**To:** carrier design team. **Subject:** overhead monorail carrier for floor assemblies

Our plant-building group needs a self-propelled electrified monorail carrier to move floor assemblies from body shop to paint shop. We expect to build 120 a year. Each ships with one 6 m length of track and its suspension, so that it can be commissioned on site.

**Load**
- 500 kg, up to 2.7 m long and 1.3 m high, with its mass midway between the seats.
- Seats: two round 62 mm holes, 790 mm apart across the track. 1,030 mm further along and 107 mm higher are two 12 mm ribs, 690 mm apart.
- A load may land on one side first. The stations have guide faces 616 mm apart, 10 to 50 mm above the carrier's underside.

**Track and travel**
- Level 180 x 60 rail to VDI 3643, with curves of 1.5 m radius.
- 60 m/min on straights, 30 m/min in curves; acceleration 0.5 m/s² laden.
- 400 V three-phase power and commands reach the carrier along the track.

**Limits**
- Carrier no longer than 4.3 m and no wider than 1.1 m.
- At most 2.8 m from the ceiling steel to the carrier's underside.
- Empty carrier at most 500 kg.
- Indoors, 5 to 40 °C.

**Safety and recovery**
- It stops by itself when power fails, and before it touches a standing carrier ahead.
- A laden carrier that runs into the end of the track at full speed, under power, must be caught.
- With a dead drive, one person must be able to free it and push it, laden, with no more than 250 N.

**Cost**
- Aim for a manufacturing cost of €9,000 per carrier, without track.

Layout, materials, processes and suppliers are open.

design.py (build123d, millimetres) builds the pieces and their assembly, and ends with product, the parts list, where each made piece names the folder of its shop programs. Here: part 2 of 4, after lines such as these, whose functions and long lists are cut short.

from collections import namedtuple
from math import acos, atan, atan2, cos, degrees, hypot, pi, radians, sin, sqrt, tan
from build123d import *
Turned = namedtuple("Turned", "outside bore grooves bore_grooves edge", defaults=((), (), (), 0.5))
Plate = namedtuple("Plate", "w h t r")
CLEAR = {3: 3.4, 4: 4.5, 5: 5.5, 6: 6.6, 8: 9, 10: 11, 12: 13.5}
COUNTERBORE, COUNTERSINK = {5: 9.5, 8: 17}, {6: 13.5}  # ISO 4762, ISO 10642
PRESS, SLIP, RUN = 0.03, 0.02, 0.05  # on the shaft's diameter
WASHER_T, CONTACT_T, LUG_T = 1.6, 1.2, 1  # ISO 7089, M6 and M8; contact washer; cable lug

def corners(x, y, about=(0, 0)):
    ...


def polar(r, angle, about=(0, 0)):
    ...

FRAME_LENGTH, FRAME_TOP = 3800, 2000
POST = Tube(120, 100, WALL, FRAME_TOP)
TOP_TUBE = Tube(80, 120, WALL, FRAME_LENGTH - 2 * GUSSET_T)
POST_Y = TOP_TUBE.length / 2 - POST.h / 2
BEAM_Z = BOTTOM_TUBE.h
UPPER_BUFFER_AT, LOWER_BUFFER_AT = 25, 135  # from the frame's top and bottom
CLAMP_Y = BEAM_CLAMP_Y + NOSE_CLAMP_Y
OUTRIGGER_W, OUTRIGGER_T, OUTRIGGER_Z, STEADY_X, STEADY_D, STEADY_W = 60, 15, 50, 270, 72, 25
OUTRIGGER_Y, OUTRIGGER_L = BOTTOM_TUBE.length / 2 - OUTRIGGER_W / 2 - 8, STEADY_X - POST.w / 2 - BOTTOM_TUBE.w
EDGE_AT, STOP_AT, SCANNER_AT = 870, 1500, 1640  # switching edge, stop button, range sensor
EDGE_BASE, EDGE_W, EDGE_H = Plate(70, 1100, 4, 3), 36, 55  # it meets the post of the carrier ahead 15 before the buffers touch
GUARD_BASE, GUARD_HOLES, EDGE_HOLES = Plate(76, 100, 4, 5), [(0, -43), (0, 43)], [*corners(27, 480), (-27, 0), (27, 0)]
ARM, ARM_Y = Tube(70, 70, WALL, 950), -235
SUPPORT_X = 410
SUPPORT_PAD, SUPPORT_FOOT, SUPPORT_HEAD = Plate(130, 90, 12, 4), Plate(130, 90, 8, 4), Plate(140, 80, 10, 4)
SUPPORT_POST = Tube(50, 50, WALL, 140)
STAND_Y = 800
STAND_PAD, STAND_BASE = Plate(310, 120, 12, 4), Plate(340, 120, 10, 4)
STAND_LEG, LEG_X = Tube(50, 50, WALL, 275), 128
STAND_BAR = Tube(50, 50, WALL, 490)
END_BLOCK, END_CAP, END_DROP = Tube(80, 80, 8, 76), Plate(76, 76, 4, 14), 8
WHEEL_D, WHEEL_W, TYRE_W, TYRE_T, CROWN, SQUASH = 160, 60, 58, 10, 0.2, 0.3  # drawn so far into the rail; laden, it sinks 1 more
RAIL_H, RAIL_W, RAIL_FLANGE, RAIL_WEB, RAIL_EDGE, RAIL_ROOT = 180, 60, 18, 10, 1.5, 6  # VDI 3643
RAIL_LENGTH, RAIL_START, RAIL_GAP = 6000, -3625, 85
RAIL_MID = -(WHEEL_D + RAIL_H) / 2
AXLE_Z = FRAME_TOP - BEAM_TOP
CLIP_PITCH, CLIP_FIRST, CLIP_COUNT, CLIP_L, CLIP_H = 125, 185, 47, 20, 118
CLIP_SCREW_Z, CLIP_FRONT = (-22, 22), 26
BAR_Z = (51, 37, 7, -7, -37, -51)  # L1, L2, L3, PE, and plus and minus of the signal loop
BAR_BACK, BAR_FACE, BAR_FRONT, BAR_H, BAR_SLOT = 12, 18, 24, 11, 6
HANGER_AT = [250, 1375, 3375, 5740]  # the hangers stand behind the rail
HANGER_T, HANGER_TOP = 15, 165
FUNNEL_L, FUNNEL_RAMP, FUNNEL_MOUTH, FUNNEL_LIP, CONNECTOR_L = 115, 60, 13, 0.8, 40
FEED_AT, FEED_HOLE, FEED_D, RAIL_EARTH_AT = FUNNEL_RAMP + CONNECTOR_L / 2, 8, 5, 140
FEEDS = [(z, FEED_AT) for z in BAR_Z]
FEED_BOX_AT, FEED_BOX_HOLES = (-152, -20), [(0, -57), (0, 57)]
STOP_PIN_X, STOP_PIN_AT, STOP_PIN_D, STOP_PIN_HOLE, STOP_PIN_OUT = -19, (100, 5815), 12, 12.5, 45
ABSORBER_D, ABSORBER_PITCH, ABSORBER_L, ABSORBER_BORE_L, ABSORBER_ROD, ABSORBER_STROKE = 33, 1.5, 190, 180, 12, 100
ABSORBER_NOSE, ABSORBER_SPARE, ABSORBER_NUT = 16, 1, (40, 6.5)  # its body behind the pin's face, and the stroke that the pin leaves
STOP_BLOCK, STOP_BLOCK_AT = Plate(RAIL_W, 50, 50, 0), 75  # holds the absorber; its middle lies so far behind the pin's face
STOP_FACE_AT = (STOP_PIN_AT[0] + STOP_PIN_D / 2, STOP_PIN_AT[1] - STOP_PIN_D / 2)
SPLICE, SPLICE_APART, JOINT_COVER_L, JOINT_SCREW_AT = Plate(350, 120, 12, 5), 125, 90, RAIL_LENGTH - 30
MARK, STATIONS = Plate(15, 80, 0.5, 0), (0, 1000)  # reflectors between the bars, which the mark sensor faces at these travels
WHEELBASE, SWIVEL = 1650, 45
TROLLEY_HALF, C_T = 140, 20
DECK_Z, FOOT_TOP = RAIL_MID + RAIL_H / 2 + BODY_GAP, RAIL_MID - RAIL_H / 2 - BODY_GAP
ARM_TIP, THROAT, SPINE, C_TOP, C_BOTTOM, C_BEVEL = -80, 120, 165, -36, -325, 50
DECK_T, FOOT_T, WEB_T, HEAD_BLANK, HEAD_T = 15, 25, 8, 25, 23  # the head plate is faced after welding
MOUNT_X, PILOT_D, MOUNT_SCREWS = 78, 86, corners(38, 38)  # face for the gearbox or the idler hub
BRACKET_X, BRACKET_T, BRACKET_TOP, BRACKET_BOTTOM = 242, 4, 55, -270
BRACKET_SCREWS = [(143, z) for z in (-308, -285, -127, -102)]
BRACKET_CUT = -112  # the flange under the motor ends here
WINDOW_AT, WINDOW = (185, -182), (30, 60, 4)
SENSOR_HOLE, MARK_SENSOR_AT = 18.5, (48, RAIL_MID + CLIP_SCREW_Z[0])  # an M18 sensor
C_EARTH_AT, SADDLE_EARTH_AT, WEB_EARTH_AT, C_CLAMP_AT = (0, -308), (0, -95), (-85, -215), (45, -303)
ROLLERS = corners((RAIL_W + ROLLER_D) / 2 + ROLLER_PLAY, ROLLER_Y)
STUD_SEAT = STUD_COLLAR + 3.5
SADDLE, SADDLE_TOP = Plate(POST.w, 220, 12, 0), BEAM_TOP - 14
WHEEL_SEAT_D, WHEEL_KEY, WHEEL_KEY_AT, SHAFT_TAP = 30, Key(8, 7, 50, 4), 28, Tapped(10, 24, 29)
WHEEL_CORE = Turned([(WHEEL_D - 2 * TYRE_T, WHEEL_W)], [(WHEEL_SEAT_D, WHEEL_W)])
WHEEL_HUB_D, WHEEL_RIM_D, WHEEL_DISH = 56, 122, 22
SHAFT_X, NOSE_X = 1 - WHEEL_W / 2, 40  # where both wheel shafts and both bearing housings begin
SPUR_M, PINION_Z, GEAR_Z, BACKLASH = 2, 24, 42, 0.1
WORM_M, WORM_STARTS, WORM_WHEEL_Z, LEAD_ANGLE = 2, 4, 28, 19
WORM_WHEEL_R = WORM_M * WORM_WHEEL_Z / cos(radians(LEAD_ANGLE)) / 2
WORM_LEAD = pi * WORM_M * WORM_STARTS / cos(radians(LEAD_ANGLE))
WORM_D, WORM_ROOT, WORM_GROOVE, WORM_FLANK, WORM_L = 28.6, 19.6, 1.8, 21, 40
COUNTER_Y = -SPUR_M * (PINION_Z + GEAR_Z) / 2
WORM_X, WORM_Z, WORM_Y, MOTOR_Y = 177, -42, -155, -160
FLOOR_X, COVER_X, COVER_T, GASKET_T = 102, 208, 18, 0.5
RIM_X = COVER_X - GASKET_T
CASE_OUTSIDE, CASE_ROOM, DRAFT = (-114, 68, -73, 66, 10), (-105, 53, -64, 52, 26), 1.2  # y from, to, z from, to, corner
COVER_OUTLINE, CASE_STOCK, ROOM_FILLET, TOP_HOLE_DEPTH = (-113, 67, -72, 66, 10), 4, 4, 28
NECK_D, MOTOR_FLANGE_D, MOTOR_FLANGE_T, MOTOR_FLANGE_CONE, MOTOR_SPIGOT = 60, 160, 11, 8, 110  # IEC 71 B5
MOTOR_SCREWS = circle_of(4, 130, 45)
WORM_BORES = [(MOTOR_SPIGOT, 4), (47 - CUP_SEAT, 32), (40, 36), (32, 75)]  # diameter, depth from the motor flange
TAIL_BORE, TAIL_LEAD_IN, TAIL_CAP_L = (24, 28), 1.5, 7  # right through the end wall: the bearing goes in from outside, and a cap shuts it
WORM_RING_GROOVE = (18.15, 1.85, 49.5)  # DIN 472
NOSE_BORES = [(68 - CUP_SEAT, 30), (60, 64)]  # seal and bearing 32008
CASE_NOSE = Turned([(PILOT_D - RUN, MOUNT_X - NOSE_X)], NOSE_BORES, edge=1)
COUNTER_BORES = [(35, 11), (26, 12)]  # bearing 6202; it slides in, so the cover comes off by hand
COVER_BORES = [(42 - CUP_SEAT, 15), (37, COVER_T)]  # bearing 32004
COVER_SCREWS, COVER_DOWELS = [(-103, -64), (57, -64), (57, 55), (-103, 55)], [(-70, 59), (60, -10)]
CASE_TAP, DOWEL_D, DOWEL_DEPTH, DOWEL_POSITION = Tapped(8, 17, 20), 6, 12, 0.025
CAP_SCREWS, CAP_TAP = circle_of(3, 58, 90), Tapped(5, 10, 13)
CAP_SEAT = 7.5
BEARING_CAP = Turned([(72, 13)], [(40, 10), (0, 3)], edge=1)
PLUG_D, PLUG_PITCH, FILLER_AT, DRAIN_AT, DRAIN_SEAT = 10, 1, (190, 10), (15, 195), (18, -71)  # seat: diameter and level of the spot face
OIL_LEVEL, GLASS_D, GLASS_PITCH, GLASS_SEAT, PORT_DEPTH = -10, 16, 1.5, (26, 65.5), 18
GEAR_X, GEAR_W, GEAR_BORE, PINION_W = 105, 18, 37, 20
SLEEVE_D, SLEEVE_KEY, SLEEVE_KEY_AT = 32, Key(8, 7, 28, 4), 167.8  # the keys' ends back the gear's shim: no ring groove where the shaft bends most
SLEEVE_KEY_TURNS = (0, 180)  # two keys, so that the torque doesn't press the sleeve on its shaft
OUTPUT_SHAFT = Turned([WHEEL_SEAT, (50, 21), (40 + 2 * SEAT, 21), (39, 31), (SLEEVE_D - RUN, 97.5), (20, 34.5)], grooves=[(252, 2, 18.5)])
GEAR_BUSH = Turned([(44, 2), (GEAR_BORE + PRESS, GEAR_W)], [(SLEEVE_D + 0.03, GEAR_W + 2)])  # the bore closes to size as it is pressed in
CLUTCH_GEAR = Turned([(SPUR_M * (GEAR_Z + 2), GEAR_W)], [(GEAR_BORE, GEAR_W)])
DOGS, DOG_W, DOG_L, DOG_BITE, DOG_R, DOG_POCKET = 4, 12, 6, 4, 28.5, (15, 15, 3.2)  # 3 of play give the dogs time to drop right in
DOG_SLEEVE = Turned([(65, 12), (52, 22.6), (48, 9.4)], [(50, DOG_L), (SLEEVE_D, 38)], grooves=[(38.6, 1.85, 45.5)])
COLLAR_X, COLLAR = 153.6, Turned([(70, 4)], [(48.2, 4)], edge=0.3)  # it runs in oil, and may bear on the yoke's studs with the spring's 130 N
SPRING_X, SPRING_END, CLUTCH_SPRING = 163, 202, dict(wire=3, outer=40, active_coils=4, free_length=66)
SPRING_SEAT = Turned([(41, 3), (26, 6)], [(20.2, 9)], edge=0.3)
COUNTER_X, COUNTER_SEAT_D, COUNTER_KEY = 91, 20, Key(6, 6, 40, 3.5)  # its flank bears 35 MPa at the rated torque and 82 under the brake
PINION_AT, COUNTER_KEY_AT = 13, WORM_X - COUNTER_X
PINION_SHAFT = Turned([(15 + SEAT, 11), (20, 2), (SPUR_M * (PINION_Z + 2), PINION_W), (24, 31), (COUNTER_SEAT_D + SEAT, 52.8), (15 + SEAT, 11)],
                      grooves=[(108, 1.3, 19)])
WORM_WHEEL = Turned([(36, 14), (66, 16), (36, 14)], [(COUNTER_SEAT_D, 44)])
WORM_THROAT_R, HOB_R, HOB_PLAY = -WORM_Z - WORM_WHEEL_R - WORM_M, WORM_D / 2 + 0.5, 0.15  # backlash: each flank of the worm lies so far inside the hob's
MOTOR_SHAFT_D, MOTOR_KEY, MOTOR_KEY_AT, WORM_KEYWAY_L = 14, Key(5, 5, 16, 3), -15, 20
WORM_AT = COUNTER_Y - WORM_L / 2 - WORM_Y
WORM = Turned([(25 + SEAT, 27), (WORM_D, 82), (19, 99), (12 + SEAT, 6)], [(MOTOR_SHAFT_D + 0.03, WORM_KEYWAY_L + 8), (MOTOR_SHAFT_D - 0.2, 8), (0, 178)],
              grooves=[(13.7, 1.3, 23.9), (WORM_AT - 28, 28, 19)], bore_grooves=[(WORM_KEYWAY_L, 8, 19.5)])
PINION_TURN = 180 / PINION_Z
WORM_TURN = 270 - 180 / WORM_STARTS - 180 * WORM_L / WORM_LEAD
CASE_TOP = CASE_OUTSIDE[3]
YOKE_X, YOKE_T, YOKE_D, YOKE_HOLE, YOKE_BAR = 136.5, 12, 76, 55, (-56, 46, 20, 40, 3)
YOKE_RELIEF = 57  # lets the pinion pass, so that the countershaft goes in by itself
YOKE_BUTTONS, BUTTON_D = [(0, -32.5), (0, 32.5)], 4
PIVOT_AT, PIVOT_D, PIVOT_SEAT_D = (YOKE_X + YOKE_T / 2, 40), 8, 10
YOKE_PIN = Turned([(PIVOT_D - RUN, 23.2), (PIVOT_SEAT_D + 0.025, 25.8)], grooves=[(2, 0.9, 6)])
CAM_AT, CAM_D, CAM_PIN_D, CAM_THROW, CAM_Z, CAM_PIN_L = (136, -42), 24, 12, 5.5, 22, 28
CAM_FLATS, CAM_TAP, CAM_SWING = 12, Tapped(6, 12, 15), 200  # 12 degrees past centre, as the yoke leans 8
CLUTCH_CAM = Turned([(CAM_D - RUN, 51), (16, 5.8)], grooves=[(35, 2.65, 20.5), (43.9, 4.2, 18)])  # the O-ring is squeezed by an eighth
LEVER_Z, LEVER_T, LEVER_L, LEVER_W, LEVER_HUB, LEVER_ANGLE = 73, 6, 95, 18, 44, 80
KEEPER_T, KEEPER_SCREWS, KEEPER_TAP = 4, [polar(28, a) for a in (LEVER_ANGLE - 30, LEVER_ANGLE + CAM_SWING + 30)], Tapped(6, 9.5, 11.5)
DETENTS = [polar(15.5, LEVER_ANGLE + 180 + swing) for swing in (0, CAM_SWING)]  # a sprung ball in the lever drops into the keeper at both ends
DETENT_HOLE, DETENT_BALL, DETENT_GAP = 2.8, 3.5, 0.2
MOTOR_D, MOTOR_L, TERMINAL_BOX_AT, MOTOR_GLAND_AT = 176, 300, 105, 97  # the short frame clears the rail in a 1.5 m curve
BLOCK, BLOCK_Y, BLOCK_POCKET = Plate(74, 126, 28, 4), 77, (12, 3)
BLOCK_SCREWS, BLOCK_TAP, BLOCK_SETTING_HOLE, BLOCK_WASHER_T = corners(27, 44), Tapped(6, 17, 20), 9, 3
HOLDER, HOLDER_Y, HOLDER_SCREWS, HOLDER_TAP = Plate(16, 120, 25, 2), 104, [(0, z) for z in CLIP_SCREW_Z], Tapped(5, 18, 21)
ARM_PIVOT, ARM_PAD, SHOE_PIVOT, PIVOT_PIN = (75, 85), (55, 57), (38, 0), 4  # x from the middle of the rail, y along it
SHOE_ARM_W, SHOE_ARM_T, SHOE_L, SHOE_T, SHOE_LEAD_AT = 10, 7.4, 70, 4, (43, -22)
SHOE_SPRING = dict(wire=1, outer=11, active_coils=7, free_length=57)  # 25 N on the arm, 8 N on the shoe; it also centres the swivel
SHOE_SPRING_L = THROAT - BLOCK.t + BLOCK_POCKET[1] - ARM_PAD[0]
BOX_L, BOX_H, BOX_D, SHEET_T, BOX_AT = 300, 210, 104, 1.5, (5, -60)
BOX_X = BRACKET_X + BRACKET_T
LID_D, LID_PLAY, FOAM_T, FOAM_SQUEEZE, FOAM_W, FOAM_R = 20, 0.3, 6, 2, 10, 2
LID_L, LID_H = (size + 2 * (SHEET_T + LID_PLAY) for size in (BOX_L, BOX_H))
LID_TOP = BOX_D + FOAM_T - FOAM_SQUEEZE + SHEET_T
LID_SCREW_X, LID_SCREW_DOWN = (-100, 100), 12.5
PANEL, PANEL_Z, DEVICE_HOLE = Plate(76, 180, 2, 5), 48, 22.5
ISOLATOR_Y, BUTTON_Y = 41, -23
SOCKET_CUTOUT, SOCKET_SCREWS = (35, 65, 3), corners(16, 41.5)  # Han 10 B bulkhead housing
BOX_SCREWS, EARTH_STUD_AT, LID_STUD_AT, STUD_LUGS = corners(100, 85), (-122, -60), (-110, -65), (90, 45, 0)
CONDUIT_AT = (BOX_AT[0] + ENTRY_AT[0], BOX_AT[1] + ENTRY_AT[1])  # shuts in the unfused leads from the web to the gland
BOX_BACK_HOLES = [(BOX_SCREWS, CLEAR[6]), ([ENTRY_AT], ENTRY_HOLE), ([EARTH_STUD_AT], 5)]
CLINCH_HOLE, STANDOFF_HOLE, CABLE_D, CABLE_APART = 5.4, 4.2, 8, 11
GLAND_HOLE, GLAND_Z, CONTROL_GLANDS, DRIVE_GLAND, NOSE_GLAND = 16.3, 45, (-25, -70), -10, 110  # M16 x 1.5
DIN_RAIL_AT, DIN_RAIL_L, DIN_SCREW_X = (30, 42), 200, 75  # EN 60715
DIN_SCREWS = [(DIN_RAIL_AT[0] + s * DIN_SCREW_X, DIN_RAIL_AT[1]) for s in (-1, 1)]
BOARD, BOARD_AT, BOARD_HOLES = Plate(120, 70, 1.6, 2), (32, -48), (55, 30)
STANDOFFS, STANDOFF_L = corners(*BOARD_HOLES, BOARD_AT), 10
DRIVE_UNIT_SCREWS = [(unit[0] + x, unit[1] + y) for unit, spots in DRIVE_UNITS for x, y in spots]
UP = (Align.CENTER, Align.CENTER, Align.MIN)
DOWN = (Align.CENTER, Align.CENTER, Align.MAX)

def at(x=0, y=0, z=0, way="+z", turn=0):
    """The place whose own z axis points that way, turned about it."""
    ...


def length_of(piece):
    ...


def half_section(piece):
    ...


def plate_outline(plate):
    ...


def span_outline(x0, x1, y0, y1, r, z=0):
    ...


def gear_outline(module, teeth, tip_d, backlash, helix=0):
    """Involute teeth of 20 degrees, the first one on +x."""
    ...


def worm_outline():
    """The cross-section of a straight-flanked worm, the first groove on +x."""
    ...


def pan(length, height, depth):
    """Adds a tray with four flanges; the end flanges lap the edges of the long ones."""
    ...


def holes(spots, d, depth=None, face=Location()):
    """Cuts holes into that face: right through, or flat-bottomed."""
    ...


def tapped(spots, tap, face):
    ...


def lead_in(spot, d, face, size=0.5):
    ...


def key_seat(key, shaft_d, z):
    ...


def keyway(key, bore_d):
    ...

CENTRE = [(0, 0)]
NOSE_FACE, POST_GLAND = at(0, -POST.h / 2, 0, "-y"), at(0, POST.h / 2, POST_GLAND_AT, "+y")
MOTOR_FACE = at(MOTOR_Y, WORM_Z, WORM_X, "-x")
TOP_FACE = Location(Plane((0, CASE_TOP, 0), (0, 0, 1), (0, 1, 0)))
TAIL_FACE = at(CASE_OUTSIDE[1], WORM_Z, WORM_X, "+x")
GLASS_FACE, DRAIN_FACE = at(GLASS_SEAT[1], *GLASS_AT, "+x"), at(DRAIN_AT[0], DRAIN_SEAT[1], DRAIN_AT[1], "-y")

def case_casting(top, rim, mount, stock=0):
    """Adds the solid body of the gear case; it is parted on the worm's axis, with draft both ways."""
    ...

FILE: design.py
def make_gear_case():
    """z runs along the output shaft from the middle of the wheel, x along the rail, y up."""
    nose, rim, floor = at(z=NOSE_X, way="-z"), at(z=RIM_X), at(z=FLOOR_X)
    with BuildPart() as case:
        case_casting(CASE_TOP + CASE_STOCK, RIM_X, MOUNT_X)
        split(bisect_by=Plane.XZ.offset(-CASE_TOP))
        with BuildSketch(Plane.XY.offset(NOSE_X)):
            Circle((PILOT_D - RUN) / 2)
        extrude(amount=MOUNT_X - NOSE_X)
        chamfer(case.edges().group_by(Axis.Z)[0], CASE_NOSE.edge)
        extrude(span_outline(*CASE_ROOM, z=RIM_X), FLOOR_X - RIM_X, taper=DRAFT, mode=Mode.SUBTRACT)
        fillet(case.edges().filter_by_position(Axis.Z, FLOOR_X - 0.1, FLOOR_X + 0.1), ROOM_FILLET)
        for spot, bores, face in (((0, 0), NOSE_BORES, nose), ((COUNTER_Y, 0), COUNTER_BORES, floor), ((0, 0), WORM_BORES, MOTOR_FACE)):
            for d, depth in bores:
                holes([spot], d, depth, face)
        for (d, _), depth in zip(NOSE_BORES, (0, NOSE_BORES[0][1])):
            lead_in((0, 0), d, nose * at(z=-depth), CASE_NOSE.edge)
        lead_in((0, 0), WORM_BORES[1][0], MOTOR_FACE * at(z=-WORM_BORES[0][1]))
        lead_in((0, 0), MOTOR_SPIGOT, MOTOR_FACE)
        lead_in((COUNTER_Y, 0), COUNTER_BORES[0][0], floor, 1)
        holes(CENTRE, *TAIL_BORE, TAIL_FACE)
        lead_in((0, 0), TAIL_BORE[0], TAIL_FACE * at(z=1), TAIL_LEAD_IN + 1)
        for face, d, seat in ((GLASS_FACE, GLASS_D, GLASS_SEAT[0]), (DRAIN_FACE, PLUG_D, DRAIN_SEAT[0])):
            holes(CENTRE, seat, CASE_STOCK, face * at(z=CASE_STOCK))
            holes(CENTRE, d, PORT_DEPTH, face)
        holes(CENTRE, WORM_RING_GROOVE[2], WORM_RING_GROOVE[1], MOTOR_FACE * at(z=-WORM_RING_GROOVE[0]))
        holes(MOTOR_SCREWS, 8, MOTOR_FLANGE_T + MOTOR_FLANGE_CONE, MOTOR_FACE)
        tapped(MOUNT_SCREWS, CASE_TAP, at(z=MOUNT_X, way="-z"))
        tapped(COVER_SCREWS, CASE_TAP, rim)
        holes(COVER_DOWELS, DOWEL_D, DOWEL_DEPTH, rim)
        holes(COVER_DOWELS, DOWEL_D - 0.2, DOWEL_DEPTH + 2, rim)
        for spot, d in ((CAM_AT, CAM_D), (PIVOT_AT, PIVOT_SEAT_D), (FILLER_AT, PLUG_D)):
            holes([spot], d, TOP_HOLE_DEPTH, TOP_FACE)
        lead_in(CAM_AT, CAM_D, TOP_FACE, 1)
        tapped(KEEPER_SCREWS, KEEPER_TAP, TOP_FACE * at(*CAM_AT))
    return case.part


def make_gear_cover():
    inside, outside = Location(Plane((0, 0, 0), (1, 0, 0), (0, 0, -1))), at(z=COVER_T)
    with BuildPart() as cover:
        extrude(span_outline(*COVER_OUTLINE), COVER_T)
        for spot, bores, face in (((0, 0), COVER_BORES, outside), ((COUNTER_Y, 0), COUNTER_BORES, inside)):
            for d, depth in bores:
                holes([spot], d, depth, face)
            lead_in(spot, bores[0][0], face)
        holes(COVER_SCREWS, CLEAR[8])
        holes(COVER_DOWELS, DOWEL_D + SLIP)
        tapped(CAP_SCREWS, CAP_TAP, outside)
    return cover.part


def make_cover_gasket():
    with BuildPart() as gasket:
        extrude(span_outline(*COVER_OUTLINE), GASKET_T)
        extrude(span_outline(*CASE_ROOM), GASKET_T, mode=Mode.SUBTRACT)
        holes(COVER_SCREWS, CLEAR[8])
        holes(COVER_DOWELS, CLEAR[DOWEL_D])
    return gasket.part


def make_bearing_cap():
    with BuildPart() as cap:
        revolve(half_section(BEARING_CAP))
        holes(CAP_SCREWS, CLEAR[5])
        holes(CAP_SCREWS, COUNTERBORE[5], length_of(BEARING_CAP) - CAP_SEAT, at(z=length_of(BEARING_CAP)))
    return cap.part


def make_cap_gasket():
    with BuildPart() as gasket:
        with BuildSketch():
            Circle(BEARING_CAP.outside[0][0] / 2)
        extrude(amount=GASKET_T)
        holes(CENTRE, COVER_BORES[0][0])
        holes(CAP_SCREWS, CLEAR[5])
    return gasket.part


def make_output_shaft():
    with BuildPart() as shaft:
        revolve(half_section(OUTPUT_SHAFT))
        extrude(key_seat(WHEEL_KEY, WHEEL_SEAT_D, WHEEL_KEY_AT), WHEEL_KEY.h, mode=Mode.SUBTRACT)
        for turn in SLEEVE_KEY_TURNS:
            extrude(Rot(0, 0, turn) * key_seat(SLEEVE_KEY, SLEEVE_D, SLEEVE_KEY_AT), SLEEVE_KEY.h, mode=Mode.SUBTRACT)
        tapped(CENTRE, SHAFT_TAP, at(way="-z"))
    return shaft.part


def dog_pockets():
    with BuildSketch(Plane.XY.offset(GEAR_W)) as pockets:
        with PolarLocations(DOG_R, DOGS):
            RectangleRounded(*DOG_POCKET)
    return pockets.sketch


def make_clutch_gear():
    bore = CLUTCH_GEAR.bore[0][0]
    with BuildPart() as gear:
        extrude(gear_outline(SPUR_M, GEAR_Z, CLUTCH_GEAR.outside[0][0], BACKLASH), GEAR_W, dir=(0, 0, 1))
        holes(CENTRE, bore)
        lead_in((0, 0), bore, at(way="-z"), CLUTCH_GEAR.edge)
        extrude(dog_pockets(), -DOG_BITE, mode=Mode.SUBTRACT)
    return gear.part


def make_gear_bush():
    with BuildPart() as bush:
        revolve(half_section(GEAR_BUSH))
    return bush.part


def make_dog_sleeve():
    size = DOG_SLEEVE.outside[0][0] / 2
    with BuildPart() as sleeve:
        revolve(half_section(DOG_SLEEVE))
        with BuildSketch():
            with GridLocations(size + DOG_W, size + DOG_W, 2, 2):
                Rectangle(size, size)
        extrude(amount=DOG_L, mode=Mode.SUBTRACT)
        for turn in SLEEVE_KEY_TURNS:
            extrude(Rot(0, 0, turn) * keyway(SLEEVE_KEY._replace(w=SLEEVE_KEY.w + RUN), SLEEVE_D), length_of(DOG_SLEEVE), mode=Mode.SUBTRACT)
    return sleeve.part


def make_thrust_collar():
    with BuildPart() as collar:
        revolve(half_section(COLLAR))
    return collar.part


def make_spring_seat():
    with BuildPart() as seat:
        revolve(half_section(SPRING_SEAT))
    return seat.part


def coil(spring, length):
    with BuildPart() as part:
        Cylinder(spring["outer"] / 2, length, align=UP)
        Hole(spring["outer"] / 2 - spring["wire"])
    return part.part


def make_clutch_spring():
    return coil(CLUTCH_SPRING, SPRING_END - SPRING_X)


def make_pinion_shaft():
    tip_d = PINION_SHAFT.outside[2][0]
    with BuildPart() as shaft:
        revolve(half_section(PINION_SHAFT))
        holes(CENTRE, tip_d + 2, PINION_W, at(z=PINION_AT + PINION_W))
        extrude(Pos(0, 0, PINION_AT) * gear_outline(SPUR_M, PINION_Z, tip_d, BACKLASH), PINION_W, dir=(0, 0, 1))
        extrude(key_seat(COUNTER_KEY, COUNTER_SEAT_D, COUNTER_KEY_AT), COUNTER_KEY.h, mode=Mode.SUBTRACT)
    return shaft.part


def make_worm():
    with BuildPart() as worm:
        revolve(half_section(WORM))
        holes(CENTRE, WORM_D + 2, WORM_L, at(z=WORM_AT + WORM_L))
        add(Solid.extrude_linear_with_rotation(worm_outline().face(), (0, 0, WORM_AT), (0, 0, WORM_L), 360 * WORM_L / WORM_LEAD))
        extrude(keyway(MOTOR_KEY, MOTOR_SHAFT_D), WORM_KEYWAY_L, mode=Mode.SUBTRACT)
    return worm.part


def make_yoke():
    with BuildPart() as yoke:
        with BuildSketch() as outline:
            Circle(YOKE_D / 2)
            add(span_outline(*YOKE_BAR))
            Circle(YOKE_HOLE / 2, mode=Mode.SUBTRACT)
            with Locations((COUNTER_Y, 0)):
                Circle(YOKE_RELIEF / 2, mode=Mode.SUBTRACT)
        extrude(amount=YOKE_T)
        holes(YOKE_BUTTONS, BUTTON_D)
        holes([(PIVOT_AT[1], YOKE_T / 2)], PIVOT_D, YOKE_BAR[3] - YOKE_BAR[2], at(0, YOKE_BAR[2], way="-y"))
    return yoke.part


def make_yoke_pin():
    with BuildPart() as pin:
        revolve(half_section(YOKE_PIN))
    return pin.part


def make_clutch_cam():
    top = length_of(CLUTCH_CAM)
    with BuildPart() as cam:
        revolve(half_section(CLUTCH_CAM))
        with BuildSketch():
            Circle(CAM_D)
            with Locations((-CAM_THROW, 0)):
                Circle(CAM_PIN_D / 2, mode=Mode.SUBTRACT)
        extrude(amount=CAM_PIN_L, mode=Mode.SUBTRACT)
        with BuildSketch(Plane.XY.offset(LEVER_Z - CAM_Z)):
            with GridLocations(0, CAM_FLATS + CAM_D, 1, 2):
                Rectangle(CAM_D, CAM_D)
        extrude(amount=LEVER_T, mode=Mode.SUBTRACT)
        tapped(CENTRE, CAM_TAP, at(z=top))
    return cam.part


def make_cam_keeper():
    with BuildPart() as keeper:
        extrude(span_outline(-10, 27, -31, 31, 3), KEEPER_T)
        with BuildSketch():
            SlotCenterPoint((-10, 0), (0, 0), CLUTCH_CAM.grooves[1][2] + 0.5)
        extrude(amount=KEEPER_T, mode=Mode.SUBTRACT)
        holes(KEEPER_SCREWS, CLEAR[6])
        holes(DETENTS, DETENT_HOLE)
    return keeper.part


def make_clutch_lever():
    tip = polar(LEVER_L, LEVER_ANGLE)
    with BuildPart() as lever:
        with BuildSketch():
            Circle(LEVER_HUB / 2)
            SlotCenterPoint(polar(LEVER_L / 2, LEVER_ANGLE), tip, LEVER_W)
        extrude(amount=LEVER_T)
        with BuildSketch():
            Circle(CLUTCH_CAM.outside[1][0] / 2 + 0.1)
            Rectangle(LEVER_HUB, CAM_FLATS + 0.2, mode=Mode.INTERSECT)
        extrude(amount=LEVER_T, mode=Mode.SUBTRACT)
        holes([tip, DETENTS[0]], 6)
    return lever.part


# ================================================================ collectors and boxes
BLOCK_FRONT = at(-BLOCK_Y, 0, BLOCK.t)
SPRING_POCKETS = [(ARM_PAD[1], z) for z in BAR_Z]


def make_collector_block():
    with BuildPart() as block:
        extrude(plate_outline(BLOCK), BLOCK.t)
        holes(SPRING_POCKETS, *BLOCK_POCKET, BLOCK_FRONT)
        tapped(HOLDER_SCREWS, HOLDER_TAP, BLOCK_FRONT * at(HOLDER_Y))
        tapped(BLOCK_SCREWS, BLOCK_TAP, at(way="-z"))
    return block.part


def make_shoe_spring():
    return coil(SHOE_SPRING, SHOE_SPRING_L)


FRONT_WALL = Location(Plane((-BOX_L / 2, 0, PANEL_Z), (0, 0, 1), (-1, 0, 0)))


def box(unit_screws):
    """Adds a box with the holes that both boxes have."""
    pan(BOX_L, BOX_H, BOX_D)  # the corners and their reliefs are welded shut; the beads aren't drawn
    for spots, d in (*BOX_BACK_HOLES, (unit_screws, CLEAR[4])):
        holes(spots, d, SHEET_T, at(z=SHEET_T))
    holes([(x, LID_TOP - LID_SCREW_DOWN) for x in LID_SCREW_X], CLINCH_HOLE, face=at(way="-y"))


def make_control_box():
    with BuildPart() as part:
        box(DIN_SCREWS)
        holes(STANDOFFS, STANDOFF_HOLE)
        holes([(0, ISOLATOR_Y), (0, BUTTON_Y)], DEVICE_HOLE, SHEET_T, FRONT_WALL)
        holes([(y, GLAND_Z) for y in CONTROL_GLANDS], GLAND_HOLE, SHEET_T, at(BOX_L / 2, way="+x"))
    return part.part


def make_drive_box():
    with BuildPart() as part:
        box(DRIVE_UNIT_SCREWS)
        with BuildSketch(Plane(FRONT_WALL)):
            RectangleRounded(*SOCKET_CUTOUT)
        extrude(amount=-SHEET_T, mode=Mode.SUBTRACT)
        holes(SOCKET_SCREWS, CLINCH_HOLE, SHEET_T, FRONT_WALL)
        holes([(DRIVE_GLAND, GLAND_Z), (NOSE_GLAND, GLAND_Z)], GLAND_HOLE, SHEET_T, at(0, -BOX_H / 2, way="-y"))
    return part.part


def make_lid():
    with BuildPart() as lid:
        pan(LID_L, LID_H, LID_D)
        holes([(x, LID_SCREW_DOWN) for x in LID_SCREW_X], CLEAR[4], face=at(way="-y"))
        holes([LID_STUD_AT], 5, face=at(way="-z"))
    return lid.part


def make_lid_gasket():
    with BuildPart() as gasket:
        with BuildSketch():
            RectangleRounded(BOX_L, BOX_H, FOAM_R)
            RectangleRounded(BOX_L - 2 * FOAM_W, BOX_H - 2 * FOAM_W, FOAM_R, mode=Mode.SUBTRACT)
        extrude(amount=FOAM_T)
    return gasket.part


def make_switch_panel():
    with BuildPart() as panel:
        extrude(plate_outline(PANEL), PANEL.t)
        holes([(0, ISOLATOR_Y), (0, BUTTON_Y)], DEVICE_HOLE)
    return panel.part


def make_socket_panel():
    with BuildPart() as panel:
        extrude(plate_outline(PANEL), PANEL.t)
        with BuildSketch():
            RectangleRounded(*SOCKET_CUTOUT)
        extrude(amount=PANEL.t, mode=Mode.SUBTRACT)
        holes(SOCKET_SCREWS, CLEAR[4])
    return panel.part


def make_control_board():
    with BuildPart() as board:
        extrude(plate_outline(BOARD), BOARD.t)
        holes(corners(*BOARD_HOLES), 3.2)
    return board.part


# ================================================================ bought parts
def round_part(*steps, bore=0, z=0, edge=0):
    """A plain round part from that z upward."""
    with BuildPart() as part:
        revolve(Pos(0, 0, z) * half_section(Turned(steps, [(bore, sum(length for _, length in steps))], edge=edge)))
    return part.part


def hexagon(flats, z=0):
    with BuildSketch(Plane.XY.offset(z)) as outline:
        RegularPolygon(flats / 2, 6, major_radius=False)
    return outline.sketch


def shank(d, length):
    revolve(Pos(0, 0, -length) * half_section(Turned([(d, length + 0.5)], edge=0.4)))


def cap_screw(d, length):
    head, socket = {4: (7, 3), 5: (8.5, 4), 6: (10, 5), 8: (13, 6), 10: (16, 8)}[d]
    with BuildPart() as screw:
        shank(d, length)
        Cylinder(head / 2, d, align=UP)
        chamfer(screw.edges().group_by(Axis.Z)[-1], d / 10)
        extrude(hexagon(socket, d), -0.55 * d, mode=Mode.SUBTRACT)
    return screw.part


def hex_bolt(d, length):
    flats, head = {8: (13, 5.3), 10: (16, 6.4), 12: (18, 7.5)}[d]
    with BuildPart() as bolt:
        shank(d, length)
        extrude(hexagon(flats), head)
    return bolt.part


def pan_screw(d, length):
    head, high = {3: (5.6, 2.4), 4: (8, 3.1), 5: (9.5, 3.7)}[d]
    with BuildPart() as screw:
        shank(d, length)
        Cylinder(head / 2, high, align=UP)
        chamfer(screw.edges().group_by(Axis.Z)[-1], high / 2)
        with Locations(at(z=high), at(z=high, turn=90)):
            Box(0.9 * d, 0.2 * d, high / 2, align=DOWN, mode=Mode.SUBTRACT)
    return screw.part


def countersunk_screw(d, length):
    with BuildPart() as screw:
        Cylinder(d / 2, length, align=DOWN)
        Cone(d / 2, 1.12 * d, 0.62 * d, align=DOWN)
        extrude(hexagon(d * 2 / 3), -0.4 * d, mode=Mode.SUBTRACT)
    return screw.part


def nut(d, flats, high, collar=0):
    with BuildPart() as part:
        extrude(hexagon(flats), high)
        if collar:
            Cylinder(0.46 * flats, high + collar, align=UP)
        Hole(d / 2)
    return part.part


def hex_fitting(thread, length, flats, high, *steps, bore=0):
    """A thread below z = 0, a hexagon and round steps above it: plug, nipple, gland."""
    with BuildPart() as part:
        add(round_part((thread, length + high), *steps, z=-length))
        extrude(hexagon(flats), high)
        if bore:
            Hole(bore / 2)
    return part.part


def entry_gland(wires):
    """Its sealing insert grips each wire in a hole of its own."""
    with BuildPart() as gland:
        add(hex_fitting(25, 8, 29, 5, (24, 2), (30, 16)))
        for spot, d in wires:
            holes([spot], d, face=at(way="-z"))
    return gland.part


def edge_guard():
    w, h, r = WINDOW
    with BuildPart() as guard:
        for lip, z, t in ((4, -1, 1), (0, 0, BRACKET_T), (4, BRACKET_T, 1)):
            with BuildSketch(Plane.XY.offset(z)):
                RectangleRounded(w + 2 * lip, h + 2 * lip, r + lip)
                RectangleRounded(w - 3, h - 3, r - 1.5, mode=Mode.SUBTRACT)
            extrude(amount=t)
    return guard.part


def castle_nut():
    with BuildPart() as part:
        add(nut(30, 46, 24, 9))
        with Locations(*[at(z=24, turn=turn) for turn in (30, 90, 150)]):
            Box(46, 7, 9, align=UP, mode=Mode.SUBTRACT)
    return part.part


def circlip(inside, outside, thick, gap=2):
    with BuildPart() as ring:
        with BuildSketch():
            Circle(outside / 2)
            Circle(inside / 2, mode=Mode.SUBTRACT)
            Rectangle(outside, gap, align=(Align.MAX, Align.CENTER), mode=Mode.SUBTRACT)
        extrude(amount=thick)
    return ring.part


def parallel_key(key):
    """It lies as in a shaft along z, with its seat on x = 0."""
    with BuildPart() as part:
        extrude(key_seat(key, 2 * key.depth, 0), key.h)
    return part.part


def ball_bearing(bore, outside, width):
    """Inner ring, and outer ring with balls and seals."""
    race = bore + 0.32 * (outside - bore)
    return round_part((race, width), bore=bore, edge=0.3), round_part((outside, width), bore=race + 0.1, edge=0.3)


def taper_bearing(bore, outside, width, wide, narrow):
    """Cone with its rollers, and cup; the raceway is widest at z = 0."""
    with BuildPart() as cone:
        Cone(wide / 2, narrow / 2, width, align=UP)
        Hole(bore / 2)
        chamfer(cone.edges().filter_by(GeomType.CIRCLE).sort_by(SortBy.RADIUS)[:2], 0.6)
    with BuildPart() as cup:
        Cylinder(outside / 2, width, align=UP)
        chamfer(cup.edges().filter_by(GeomType.CIRCLE), 0.5)
        Cone(wide / 2 + 0.03, narrow / 2 + 0.03, width, align=UP, mode=Mode.SUBTRACT)
    return cone.part, cup.part


def shaft_seal(bore, outside, width):
    r, R = bore / 2, outside / 2
    with BuildPart() as seal:
        with BuildSketch(Plane.XZ):
            Polygon((r + 1, 0), (R, 0), (R, width), (R - 1.5, width), (R - 1.5, 1.5), (r + 2.5, 1.5), (r + 2.5, width - 1), (r, width - 1), (r, width - 2), align=None)
        revolve()
    return seal.part


def wheel_core():
    with BuildPart() as core:
        revolve(half_section(WHEEL_CORE))
        with BuildSketch(Plane.XY, Plane.XY.offset(WHEEL_W - WHEEL_DISH)):
            Circle(WHEEL_RIM_D / 2)
            Circle(WHEEL_HUB_D / 2, mode=Mode.SUBTRACT)
        extrude(amount=WHEEL_DISH, mode=Mode.SUBTRACT)
        extrude(keyway(WHEEL_KEY, WHEEL_SEAT_D), WHEEL_W, mode=Mode.SUBTRACT)
    return core.part


def tyre():
    r, seat = WHEEL_D / 2, WHEEL_D / 2 - TYRE_T
    with BuildPart() as tread:
        with BuildSketch(Plane.XZ):
            with BuildLine():
                Polyline((r - CROWN, TYRE_W / 2), (seat, TYRE_W / 2), (seat, -TYRE_W / 2), (r - CROWN, -TYRE_W / 2))
                ThreePointArc((r - CROWN, -TYRE_W / 2), (r + SQUASH, 0), (r - CROWN, TYRE_W / 2))
            make_face()
        revolve()
    return tread.part


def hobbed_flank(radius, z, side):
    """The angle up to which a hob of the worm's shape clears the wheel, at that radius and so far from its middle plane."""
    reach = acos(min((-WORM_Z - sqrt(HOB_R ** 2 - z ** 2)) / radius, 1))
    angles = []
    for a in (reach * k / 100 for k in range(-100, 101)):
        across = -WORM_Z - radius * cos(a)
        half = (WORM_LEAD / WORM_STARTS - WORM_GROOVE) / 2 + HOB_PLAY - (hypot(across, z) - WORM_ROOT / 2) * tan(radians(WORM_FLANK))
        middle = WORM_LEAD * atan2(z, across) / (2 * pi)
        angles.append(side * a + (half + side * (middle - radius * sin(a))) / WORM_WHEEL_R)
    return side * degrees(max(angles))


def worm_wheel():
    """z = 0 is its middle plane; one gap faces the worm."""
    rim, width = WORM_WHEEL.outside[1]
    with BuildPart() as gap:
        for z in ((width + 1) * k / 6 for k in range(-3, 4)):
            root = -WORM_Z - sqrt(HOB_R ** 2 - z ** 2)
            radii = [root + (rim / 2 + 0.5 - root) * k / 6 for k in range(7)]
            left, right = ([polar(r, hobbed_flank(r, z, side)) for r in radii] for side in (-1, 1))
            with BuildSketch(Plane.XY.offset(z)):
                with BuildLine():
                    Spline(*left)
                    Line(left[-1], right[-1])
                    Spline(*right[::-1])
                    Line(right[0], left[0])
                make_face()
        loft()
    with BuildPart() as wheel:
        revolve(Pos(0, 0, -length_of(WORM_WHEEL) / 2) * half_section(WORM_WHEEL))
        Torus(-WORM_Z, WORM_THROAT_R, mode=Mode.SUBTRACT)
        extrude(keyway(COUNTER_KEY, COUNTER_SEAT_D), length_of(WORM_WHEEL), both=True, mode=Mode.SUBTRACT)
        with PolarLocations(0, WORM_WHEEL_Z, 270 - PINION_TURN):
            add(gap.part, mode=Mode.SUBTRACT)
    return wheel.part


def screw_plug():
    with BuildPart() as plug:
        add(round_part((PLUG_D, 8), (14, 3), z=-8))
        extrude(hexagon(10), 9)
    return plug.part


def cup(outside, length, bore, depth):
    """It is open at z = 0: a sealing cap, or the body of a ball plunger."""
    with BuildPart() as part:
        revolve(half_section(Turned([(outside, length)], [(bore, depth), (0, length - depth)], edge=0.3)))
    return part.part


def motor_frame():
    """z runs from the flange face towards the fan."""
    with BuildPart() as frame:
        revolve(Pos(0, 0, -3.5) * half_section(Turned([(MOTOR_SPIGOT - SLIP, 3.5), (MOTOR_FLANGE_D, 10), (92, 32), (146, 153)],
                                                      [(20.1, 53.5), (130, 135), (20.1, 10)], edge=1)))
        with BuildSketch(Plane.XY.offset(48)):
            with PolarLocations(79, 40):
                Rectangle(18, 2.5)
            Circle(MOTOR_D / 2 - SHEET_T, mode=Mode.INTERSECT)
        extrude(amount=147)
        with BuildSketch(Plane(at(0, 66, TERMINAL_BOX_AT, "+y"))):
            RectangleRounded(90, 96, 10)
        extrude(amount=44)
        with BuildSketch(Plane(at(0, 110, TERMINAL_BOX_AT, "+y"))):
            RectangleRounded(94, 100, 12)
        extrude(amount=7, taper=15)
        with Locations(*[at(x, 117, z, "+y") for x, z in corners(36, 39, (0, TERMINAL_BOX_AT))]):
            add(pan_screw(5, 4))
        with Locations(at(45, MOTOR_GLAND_AT, TERMINAL_BOX_AT, "+x")):
            Cylinder(10, 20, align=UP)
        holes(MOTOR_SCREWS, CLEAR[8], 10, at(z=10))
    return frame.part


def motor_rotor():
    with BuildPart() as rotor:
        add(round_part((MOTOR_SHAFT_D, 30), (20, 72), (79, 90), (20, 130), z=-30, edge=0.5))
        extrude(key_seat(MOTOR_KEY, MOTOR_SHAFT_D, MOTOR_KEY_AT), MOTOR_KEY.h, mode=Mode.SUBTRACT)
    return rotor.part


def motor_brake():
    """Friction plate, armature and magnet, round the room for the disc."""
    with BuildPart() as brake:
        revolve(Pos(0, 0, 195) * half_section(Turned([(125, 55)], [(30, 5), (104, 8.4), (30, 41.6)])))
    return brake.part


def motor_fan():
    with BuildPart() as fan:
        add(round_part((120, 3), (34, 27), bore=20, z=260))
        with BuildSketch(Plane.XY.offset(260)):
            with PolarLocations(42, 7):
                Rectangle(56, 2.5)
        extrude(amount=26)
    return fan.part


def motor_cowl():
    with BuildPart() as cowl:
        with BuildSketch(Plane.XZ) as section:
            for t, mode in ((0, Mode.ADD), (SHEET_T, Mode.SUBTRACT)):
                Polygon((0, 180), (MOTOR_D / 2 - t, 180), (MOTOR_D / 2 - t, MOTOR_L - 28 - t / 2), (64 - t / 2, MOTOR_L - t), (0, MOTOR_L - t), align=None, mode=mode)
            fillet(section.vertices().filter_by(lambda v: v.X > 0 and v.Y > 200), 10)
        revolve()
        with BuildSketch(Plane.XY.offset(MOTOR_L)):
            with Locations(*[(11 * i, 11 * j) for i in range(-4, 5) for j in range(-4, 5) if hypot(i, j) < 4.6]):
                Rectangle(8, 8)
        extrude(amount=-SHEET_T, mode=Mode.SUBTRACT)
        add(round_part((124, 2), bore=114, z=MOTOR_L - 1, edge=0.6))  # the bead round the grille
        with Locations(*[Rot(0, 0, 45 + 90 * k) * at(MOTOR_D / 2 - 0.2, 0, 188, "+x") for k in range(4)]):
            add(pan_screw(5, 1))
    return cowl.part


def bar_clip(start, end, screws=0):
    """x counts from the middle of the rail, z along it."""
    with BuildPart() as clip:
        with BuildSketch(Plane.XY.offset(start)):
            add(span_outline(RAIL_WEB / 2, CLIP_FRONT, -CLIP_H / 2, CLIP_H / 2, 1))
            with Locations(*[(BAR_BACK, z) for z in BAR_Z]):
                Rectangle(BAR_FRONT - BAR_BACK, BAR_H, align=(Align.MIN, Align.CENTER), mode=Mode.SUBTRACT)
                Rectangle(CLIP_FRONT, BAR_H - 1, align=(Align.MIN, Align.CENTER), mode=Mode.SUBTRACT)
        extrude(amount=end - start)
        holes([(z, screws) for z in CLIP_SCREW_Z], CLEAR[5], face=at(way="+x"))
    return clip.part


def bar_lips(start, end):
    """Adds the lips that carry the sheaths' slots on, where the copper is bare."""
    with BuildSketch(Plane.XY.offset(start)) as lips:
        with Locations(*[(BAR_FACE, z) for z in BAR_Z]):
            Rectangle(CLIP_FRONT - BAR_FACE, BAR_H, align=(Align.MIN, Align.CENTER))
            Rectangle(CLIP_FRONT, BAR_SLOT, align=(Align.MIN, Align.CENTER), mode=Mode.SUBTRACT)
    extrude(lips.sketch, end - start)


def joint_cover():
    with BuildPart() as cover:
        add(bar_clip(-JOINT_COVER_L / 2, JOINT_COVER_L / 2, JOINT_SCREW_AT - RAIL_LENGTH))
        bar_lips(-CONNECTOR_L / 2, CONNECTOR_L / 2)
    return cover.part

def entry_funnel():
    with BuildPart() as funnel:
        add(bar_clip(FUNNEL_RAMP, FUNNEL_L, FEED_AT))
        bar_lips(FUNNEL_RAMP, FUNNEL_RAMP + CONNECTOR_L)
        extrude(span_outline(RAIL_WEB / 2, CLIP_FRONT, -CLIP_H / 2, CLIP_H / 2, 1), FUNNEL_RAMP)
        for z in BAR_Z:
            for along, floor, high in ((0, RAIL_WEB / 2 + FUNNEL_LIP, FUNNEL_MOUTH), (FUNNEL_RAMP, BAR_FACE, BAR_SLOT)):
                with BuildSketch(Plane((floor, z, along))):
                    Rectangle(CLIP_FRONT, high, align=(Align.MIN, Align.CENTER))
            loft(mode=Mode.SUBTRACT)
        holes(FEEDS, FEED_D, BAR_BACK, at(BAR_BACK, way="+x"))
    return funnel.part


def conductor(start=FUNNEL_RAMP, end=RAIL_LENGTH):
    with BuildPart() as bar:
        with Locations((BAR_FACE - 2, 0, start)):
            Box(4, BAR_SLOT + 1.5, end - start, align=UP)
    return bar.part


def conductor_sheath():
    """It leaves both ends of the copper bare for their connectors."""
    start, end = FUNNEL_RAMP + CONNECTOR_L, RAIL_LENGTH - CONNECTOR_L / 2
    with BuildPart() as sheath:
        extrude(span_outline(BAR_BACK, BAR_FRONT, -BAR_H / 2, BAR_H / 2, 0.2, start), end - start)
        with Locations((BAR_FACE, 0)):
            Box(BAR_FRONT, BAR_SLOT, RAIL_LENGTH, align=(Align.MIN, Align.CENTER, Align.MIN), mode=Mode.SUBTRACT)
        add(conductor(), mode=Mode.SUBTRACT)
    return sheath.part


def bar_connector():
    """A sprung clip that grips the copper from behind."""
    with BuildPart() as connector:
        extrude(span_outline(BAR_BACK, BAR_FACE - 0.5, -5.3, 5.3, 1), CONNECTOR_L / 2, both=True)
        add(conductor(-CONNECTOR_L, CONNECTOR_L), mode=Mode.SUBTRACT)
    return connector.part


def absorber_body():
    """It is threaded from end to end; z runs in from its nose."""
    return cup(ABSORBER_D, ABSORBER_L, ABSORBER_ROD + RUN, ABSORBER_BORE_L)


def absorber_rod():
    """It stands right out, and bottoms in the body after its stroke."""
    out = ABSORBER_NOSE + ABSORBER_STROKE - ABSORBER_SPARE
    return round_part((ABSORBER_ROD, out + ABSORBER_BORE_L - ABSORBER_STROKE), z=-out, edge=1)


def collector_holder():
    with BuildPart() as holder:
        extrude(plate_outline(HOLDER), HOLDER.t)
        holes(HOLDER_SCREWS, CLEAR[5])
        holes([(z, 0) for z in BAR_Z], 6.1, 13, at(-HOLDER.w / 2, 0, THROAT - BLOCK.t - ARM_PIVOT[0], "-x"))
    return holder.part


def collector_swivel():
    neck = HOLDER_Y - HOLDER.w / 2 - ARM_PIVOT[1] - 0.1
    with BuildPart() as swivel:
        extrude(span_outline(-5, 5, -5, neck, 2), 5.5, both=True)
        Box(13, 13, SHOE_ARM_T + 0.2, mode=Mode.SUBTRACT)
        Cylinder(PIVOT_PIN / 2, 11)
        with Locations(at(0, neck, 0, "+y")):
            Cylinder(3, 12, align=UP)
    return swivel.part


def collector_arm():
    knee = ARM_PAD[0] - SHOE_ARM_W / 2
    spine = [Vector(p) for p in (ARM_PIVOT, (knee, ARM_PAD[1] + 11), (knee, ARM_PAD[1] - 9), SHOE_PIVOT)]
    with BuildPart() as arm:
        with BuildSketch():
            for a, b in zip(spine, spine[1:]):
                SlotCenterPoint((a + b) / 2, b, SHOE_ARM_W)
        extrude(amount=SHOE_ARM_T / 2, both=True)
        holes([ARM_PIVOT], PIVOT_PIN + 0.1)
        with Locations(SHOE_PIVOT):
            Box(30, 32, SHOE_T + 0.2, mode=Mode.SUBTRACT)
            Cylinder(PIVOT_PIN / 2, SHOE_ARM_T)
        with Locations(at(*ARM_PAD, way="+x")):  # spigot for the spring
            Cylinder(3.5, 4, align=UP)
    return arm.part


def collector_shoe():
    """Two carbons in tandem, which bridge the gaps between track sections, in an insulated carrier."""
    end, back = SHOE_L / 2, SHOE_LEAD_AT[0]
    carbon = [(BAR_FACE + x, y) for x, y in ((6, 6), (2, 6), (0, 8), (0, end - 5), (3, end), (12, end))]
    with BuildPart() as shoe:
        with BuildSketch():
            Polygon(*[(x, -y) for x, y in carbon], (back, 7 - end), (back, 5), (BAR_FACE + 12, 16), *carbon[::-1], align=None)
        extrude(amount=SHOE_T / 2, both=True)
        holes([SHOE_PIVOT], PIVOT_PIN + 0.1)
    return shoe.part


def conduit():
    """Its fitting stands in the web, and its end slips over the cap of the box's gland."""
    length = BRACKET_X - THROAT - WEB_T - 6
    with BuildPart() as tube:
        add(hex_fitting(32, WEB_T + 8, 41, 6, (40, 20), (35, length - 26), bore=26))
        holes(CENTRE, 30.2, length - 6, at(z=length))
    return tube.part


def guard_base(base, screws, outlet):
    """Adds the flange of a guard, and behind it the cable outlet that lines the hole in the post."""
    extrude(plate_outline(base), base.t)
    Cylinder(11, outlet, align=DOWN)
    holes(screws, CLEAR[4])


def edge_base():
    with BuildPart() as base:
        guard_base(EDGE_BASE, EDGE_HOLES, 12)
    return base.part


def switching_edge():
    with BuildPart() as edge:
        Box(EDGE_W, EDGE_BASE.h, EDGE_H - EDGE_BASE.t, align=UP)
        fillet(edge.edges().filter_by(Axis.Y).group_by(Axis.Z)[-1], 16)
    return edge.part


def stop_body():
    with BuildPart() as body:
        guard_base(GUARD_BASE, GUARD_HOLES, 35)
        Cylinder(15, 16, align=UP)
        holes(CENTRE, 18.2, 12, at(z=16))
    return body.part


def range_sensor():
    with BuildPart() as scanner:
        with Locations(at(way="+y")):
            Cylinder(35, 70)
        split(bisect_by=Plane.XY)
        guard_base(GUARD_BASE, GUARD_HOLES, 12)
    return scanner.part


def din_rail():
    with BuildPart() as rail:
        with BuildSketch(Plane.YZ):
            half = [(13.5, 0), (13.5, 6.5), (17.5, 6.5), (17.5, 7.5), (12.5, 7.5), (12.5, 1)]
            Polygon(*half, *[(-y, z) for y, z in half[::-1]], align=None)
        extrude(amount=DIN_RAIL_L / 2, both=True)
        holes([(-DIN_SCREW_X, 0), (DIN_SCREW_X, 0)], CLEAR[4])
    return rail.part


def din_unit(width, height, depth, poles):
    """A unit that snaps on the top-hat rail, whose face is z = 0; a row of terminal screws above and below."""
    with BuildPart() as unit:
        with BuildSketch(Plane.YZ):
            half = [(17.5, 0), (17.5, -1), (16.7, -1), (16.7, -2.5), (18, -5), (20, -5), (20, 0), (height / 2, 0), (height / 2, 0.65 * depth), (height / 4, 0.65 * depth), (height / 4, depth)]
            Polygon(*half, *[(-y, z) for y, z in half[::-1]], align=None)
        extrude(amount=width / 2, both=True)
        holes([((k - (poles - 1) / 2) * width / poles, s * 0.38 * height) for k in range(poles) for s in (-1, 1)], 4, 5, at(z=0.65 * depth))
    return unit.part


def flanged_unit(base, body, screws):
    with BuildPart() as unit:
        extrude(plate_outline(base), base.t)
        extrude(plate_outline(body), body.t)
        chamfer(unit.edges().group_by(Axis.Z)[-1], 1.5)
        holes(screws, CLEAR[4])
    return unit.part


def isolator_body():
    with BuildPart() as body:
        Box(46, 46, 58, align=DOWN)
        Cylinder(11, 9, align=UP)
        holes(CENTRE, 6.1, 30, at(z=9))
    return body.part


def isolator_spindle():
    with BuildPart() as spindle:
        add(round_part((6, 42.5), z=-22.5))
        with Locations((2, 0, 12)):  # the flat that the knob turns it by
            Box(1, 6, 8, align=(Align.MIN, Align.CENTER, Align.MIN), mode=Mode.SUBTRACT)
    return spindle.part


def isolator_knob():
    with BuildPart() as knob:
        Cylinder(15, 7, align=UP)
        with BuildSketch():
            SlotOverall(42, 10, rotation=70)
        extrude(amount=20)
        add(Pos(0, 0, -8) * isolator_spindle(), mode=Mode.SUBTRACT)
    return knob.part


def button_body():
    with BuildPart() as body:
        add(round_part((20, 26), (22, 14), (32, 6), z=-40))
        holes(CENTRE, 24.2, 5, at(z=6))
    return body.part


def motor_socket():
    with BuildPart() as socket:
        extrude(plate_outline(Plate(43, 93, 4, 4)), 4)
        extrude(plate_outline(Plate(43, 73, 0, 5)), 24)
        extrude(plate_outline(Plate(34, 64, 0, 3)), 34)
        extrude(plate_outline(Plate(34, 64, 0, 3)), -14)
        with Locations((-22, 0, 10), (22, 0, 10)):  # the locking lever's cheeks
            Box(1, 30, 26, align=UP)
        holes([(0, 31)], 6, face=at(way="+x"))
        holes(SOCKET_SCREWS, CLEAR[4])
    return socket.part


def motor_plug():
    with BuildPart() as plug:
        extrude(plate_outline(Plate(43, 73, 0, 5)), 50)
        fillet(plug.edges().group_by(Axis.Z)[-1], 4)
        extrude(plate_outline(Plate(34, 64, 0, 3)), 10, mode=Mode.SUBTRACT)
        with Locations(at(0, 36, 28, "+y")):
            Cylinder(11, 20, align=UP)
        with Locations(at(-21.5, 0, 7, "-x"), at(21.5, 0, 7, "+x")):  # pegs for the locking lever
            Cylinder(3, 0.7, align=UP)
    return plug.part


def cable_clamp():
    with BuildPart() as clamp:
        extrude(plate_outline(Plate(40, 16, 0, 4)), 14)
        holes([(-CABLE_APART, 7), (CABLE_APART, 7)], CABLE_D, face=at(way="-y"))
        holes(CENTRE, CLEAR[4])
    return clamp.part


def cable_lug(hole):
    with BuildPart() as lug:
        with BuildSketch():
            Circle(6)
            Rectangle(20, 5, align=(Align.MIN, Align.CENTER))
        extrude(amount=LUG_T)
        with Locations((10, 0)):
            Box(10, 5, 5, align=(Align.MIN, Align.CENTER, Align.MIN))
        Hole(hole / 2)
    return lug.part


def o_ring(bore, cord):
    with BuildPart() as ring:
        Torus((bore + cord) / 2, cord / 2)
    return ring.part


def slotted_nut(d, outside, high):
    with BuildPart() as part:
        add(round_part((outside, high), bore=d, edge=0.5))
        with PolarLocations(outside / 2, 4):
            Box(4, 5, high, align=UP, mode=Mode.SUBTRACT)
    return part.part


# ================================================================ places
SIDES = (-1, 1)
ENDS = [Rot(0, 0, 0), Rot(0, 0, 180)]
TRACK = at(0, RAIL_START, AXLE_Z + RAIL_MID, "+y")
HANGERS = [at(0, RAIL_START + along, AXLE_Z) for along in HANGER_AT]
RAIL_FRONT, RAIL_BACK = TRACK * at(RAIL_WEB / 2, way="+x"), TRACK * at(-RAIL_WEB / 2, way="+x")
FEED_BOX = HANGERS[0] * at(FEED_BOX_AT[0], -HANGER_T / 2, FEED_BOX_AT[1], "-y")
STOP_PINS = [at(STOP_PIN_X, RAIL_START + along, AXLE_Z - WHEEL_D / 2) for along in STOP_PIN_AT]
ABSORBERS = [at(0, RAIL_START + along, AXLE_Z + RAIL_MID - (RAIL_H + STOP_BLOCK.h) / 2) * end * at(way="-y") for along, end in zip(STOP_FACE_AT, ENDS)]
MARKS = [(RAIL_MID - MARK_SENSOR_AT[1], WHEELBASE / 2 + MARK_SENSOR_AT[0] + travel - RAIL_START) for travel in STATIONS]
NOSE_POST = ENDS[1] * at(0, -POST_Y)
NOSE = NOSE_POST * NOSE_FACE
STOP_BUTTON = NOSE * at(0, STOP_AT)
OUTRIGGERS = [end * at(-STEADY_X, s * OUTRIGGER_Y, OUTRIGGER_Z, turn=180) for end in ENDS for s in SIDES]
BUFFERS = [end * at(0, -FRAME_LENGTH / 2, z, "-y") for end in ENDS for z in (FRAME_TOP - UPPER_BUFFER_AT, LOWER_BUFFER_AT)]
SUPPORTS = [at(0, ARM_Y, BEAM_Z + ARM.h + SUPPORT_PAD.t) * end * at(SUPPORT_X) for end in ENDS]
RESTS = [support * at(z=SUPPORT_FOOT.t + SUPPORT_POST.length + SUPPORT_HEAD.t) for support in SUPPORTS]
STAND = at(0, STAND_Y, BEAM_Z + STAND_PAD.t)
BAR_LEVEL, END_X = STAND_BASE.t + STAND_LEG.length, (STAND_BAR.length + END_BLOCK.w) / 2
STAND_ENDS = {s: STAND * at(s * END_X, 0, BAR_LEVEL - END_DROP) for s in SIDES}
IDLER, DRIVE = TROLLEYS = [at(0, s * WHEELBASE / 2, AXLE_Z) for s in SIDES]
ROLLER_ROWS = [(DECK_Z, "-z", DECK_T), (FOOT_TOP, "+z", FOOT_T)]
STUDS = [(t * at(x, y, z, way), plate) for t in TROLLEYS for z, way, plate in ROLLER_ROWS for x, y in ROLLERS]
ROLLER_MIDS = [Pos((stud * at(z=STUD_SEAT + 5.5)).position) for stud, _ in STUDS]
SADDLES = [t * end * at(z=SADDLE_TOP) for t, end in zip(TROLLEYS, ENDS)]
HUB, GEARBOX = AXLES = [t * at(way="+x") for t in TROLLEYS]
EARTH_POINTS = [*[s * at(*SADDLE_EARTH_AT, turn=-90) for s in SADDLES],
                *[t * end * at(C_EARTH_AT[0], -TROLLEY_HALF, C_EARTH_AT[1], "-y") for t, end in zip(TROLLEYS, ENDS)],
                HUB * at(*WEB_EARTH_AT, THROAT, "-z", -90), GEARBOX * at(*WEB_EARTH_AT, THROAT + WEB_T, turn=90),
                RAIL_BACK * at(0, RAIL_EARTH_AT, 0, "-z", -90)]
STRAP_ENDS = 4  # the first earth points take the straps, the others a wire
COUNTER = GEARBOX * at(COUNTER_Y, turn=PINION_TURN)
INPUT = DRIVE * at(WORM_X, WORM_Y, WORM_Z, "+y", WORM_TURN)
MOTOR = DRIVE * at(WORM_X, MOTOR_Y, WORM_Z, "-y")
ROTOR = MOTOR * at(turn=-WORM_TURN)
CAM = DRIVE * at(*CAM_AT)
COVER_OUT = COVER_X + COVER_T
POLES = [IDLER * at(z=RAIL_MID + z) for z in BAR_Z]
COLLECTOR = IDLER * at(THROAT, BLOCK_Y, RAIL_MID, "-x")
COLLECTOR_HOLDER = COLLECTOR * BLOCK_FRONT * at(HOLDER_Y)
CONDUIT = HUB * at(*CONDUIT_AT, THROAT + WEB_T)
MARK_SENSOR = DRIVE * at(THROAT + WEB_T, *MARK_SENSOR_AT, "-x")
CONTROL, POWER = BOXES = [t * at(BOX_X, *BOX_AT, "+x") for t in TROLLEYS]
ISOLATOR, BUTTON = (CONTROL * FRONT_WALL * at(0, y) for y in (ISOLATOR_Y, BUTTON_Y))
SOCKET = POWER * FRONT_WALL * at(z=PANEL.t)
GLANDS = [*[CONTROL * at(BOX_L / 2, y, GLAND_Z, "+x") for y in CONTROL_GLANDS], *[POWER * at(x, -BOX_H / 2, GLAND_Z, "-y") for x in (DRIVE_GLAND, NOSE_GLAND)]]
DIN = CONTROL * at(0, DIN_RAIL_AT[1], SHEET_T + 7.5)
CLAMP_X = (POST.w + TOP_TUBE.w) / 2
OUTWARD = {-1: "-y", 1: "+y"}
CLAMPS = [*[at(CLAMP_X, y, FRAME_TOP) for y in CLAMP_Y],
          *[t * at(C_CLAMP_AT[0], s * TROLLEY_HALF, C_CLAMP_AT[1], OUTWARD[s], 90) for t, s in ((IDLER, 1), (DRIVE, -1), (DRIVE, 1))]]
EARTH_STUDS = [(b * at(*EARTH_STUD_AT), b * at(*LID_STUD_AT, LID_TOP, "-z")) for b in BOXES]
BOX_LUGS = [[*[stud * at(z=SHEET_T + k * LUG_T, turn=turn) for k, turn in enumerate(STUD_LUGS)], lid * at(z=SHEET_T)] for stud, lid in EARTH_STUDS]
BRACKET_SPOTS = [t * at(x, s * (TROLLEY_HALF + BRACKET_T), z, OUTWARD[s]) for t in TROLLEYS for s in SIDES for x, z in BRACKET_SCREWS
                 if not (t is DRIVE and s < 0 and z > BRACKET_CUT)]


def many(piece, places, spots=CENTRE, z=0, way="+z"):
    """Copies of a piece: at each place, at each of the spots."""
    return [place * at(x, y, z, way) * piece for place in places for x, y in spots]


def key_place(key, shaft_d, z):
    return at(shaft_d / 2 - key.depth, 0, z)


# ================================================================ words for the product
X, Y, Z, NX, NY, NZ = [1, 0, 0], [0, 1, 0], [0, 0, 1], [-1, 0, 0], [0, -1, 0], [0, 0, -1]
YELLOW, BLUE, RED, PALE, GREY = "#e8bb1c paint", "#4f9fd6 paint", "#7d2f4d plastic", "#e4e3e8 paint", "#5f7078 paint"
S235, S355, ALLOY, CASE_STEEL, FREE_STEEL = "mild steel S235", "structural steel S355", "alloy steel 42CrMo4", "case-hardening steel 16MnCr5", "free-cutting steel 11SMnPb30"
SHEET_STEEL, IRON, BRONZE, ALUMINIUM, SHEET_ALUMINIUM = "steel DC01", "cast iron", "phosphor bronze", "aluminium 6061-T6", "aluminium 5052-H32"
STUD_STEEL = "steel C45"
POLYURETHANE = "TPU"
POLE_COLOURS = ["black rubber"] * 3 + ["#7aa82c plastic"] + ["#2c4fa8 plastic"] * 2
BRAKE_MOTOR = "brake motor, frame 90 S, four poles, 400 V 0.75 kW 1.8 A, 1430 rpm, reduced flange 160 and shaft 14, spring brake 10 Nm, thermal switch, encoder"
DRIVE_WHEEL = "drive wheel 160 x 60, cast polyurethane 93 Shore A bonded on an iron centre, bore 30 H7 with keyway, 750 kg at 7 km/h"
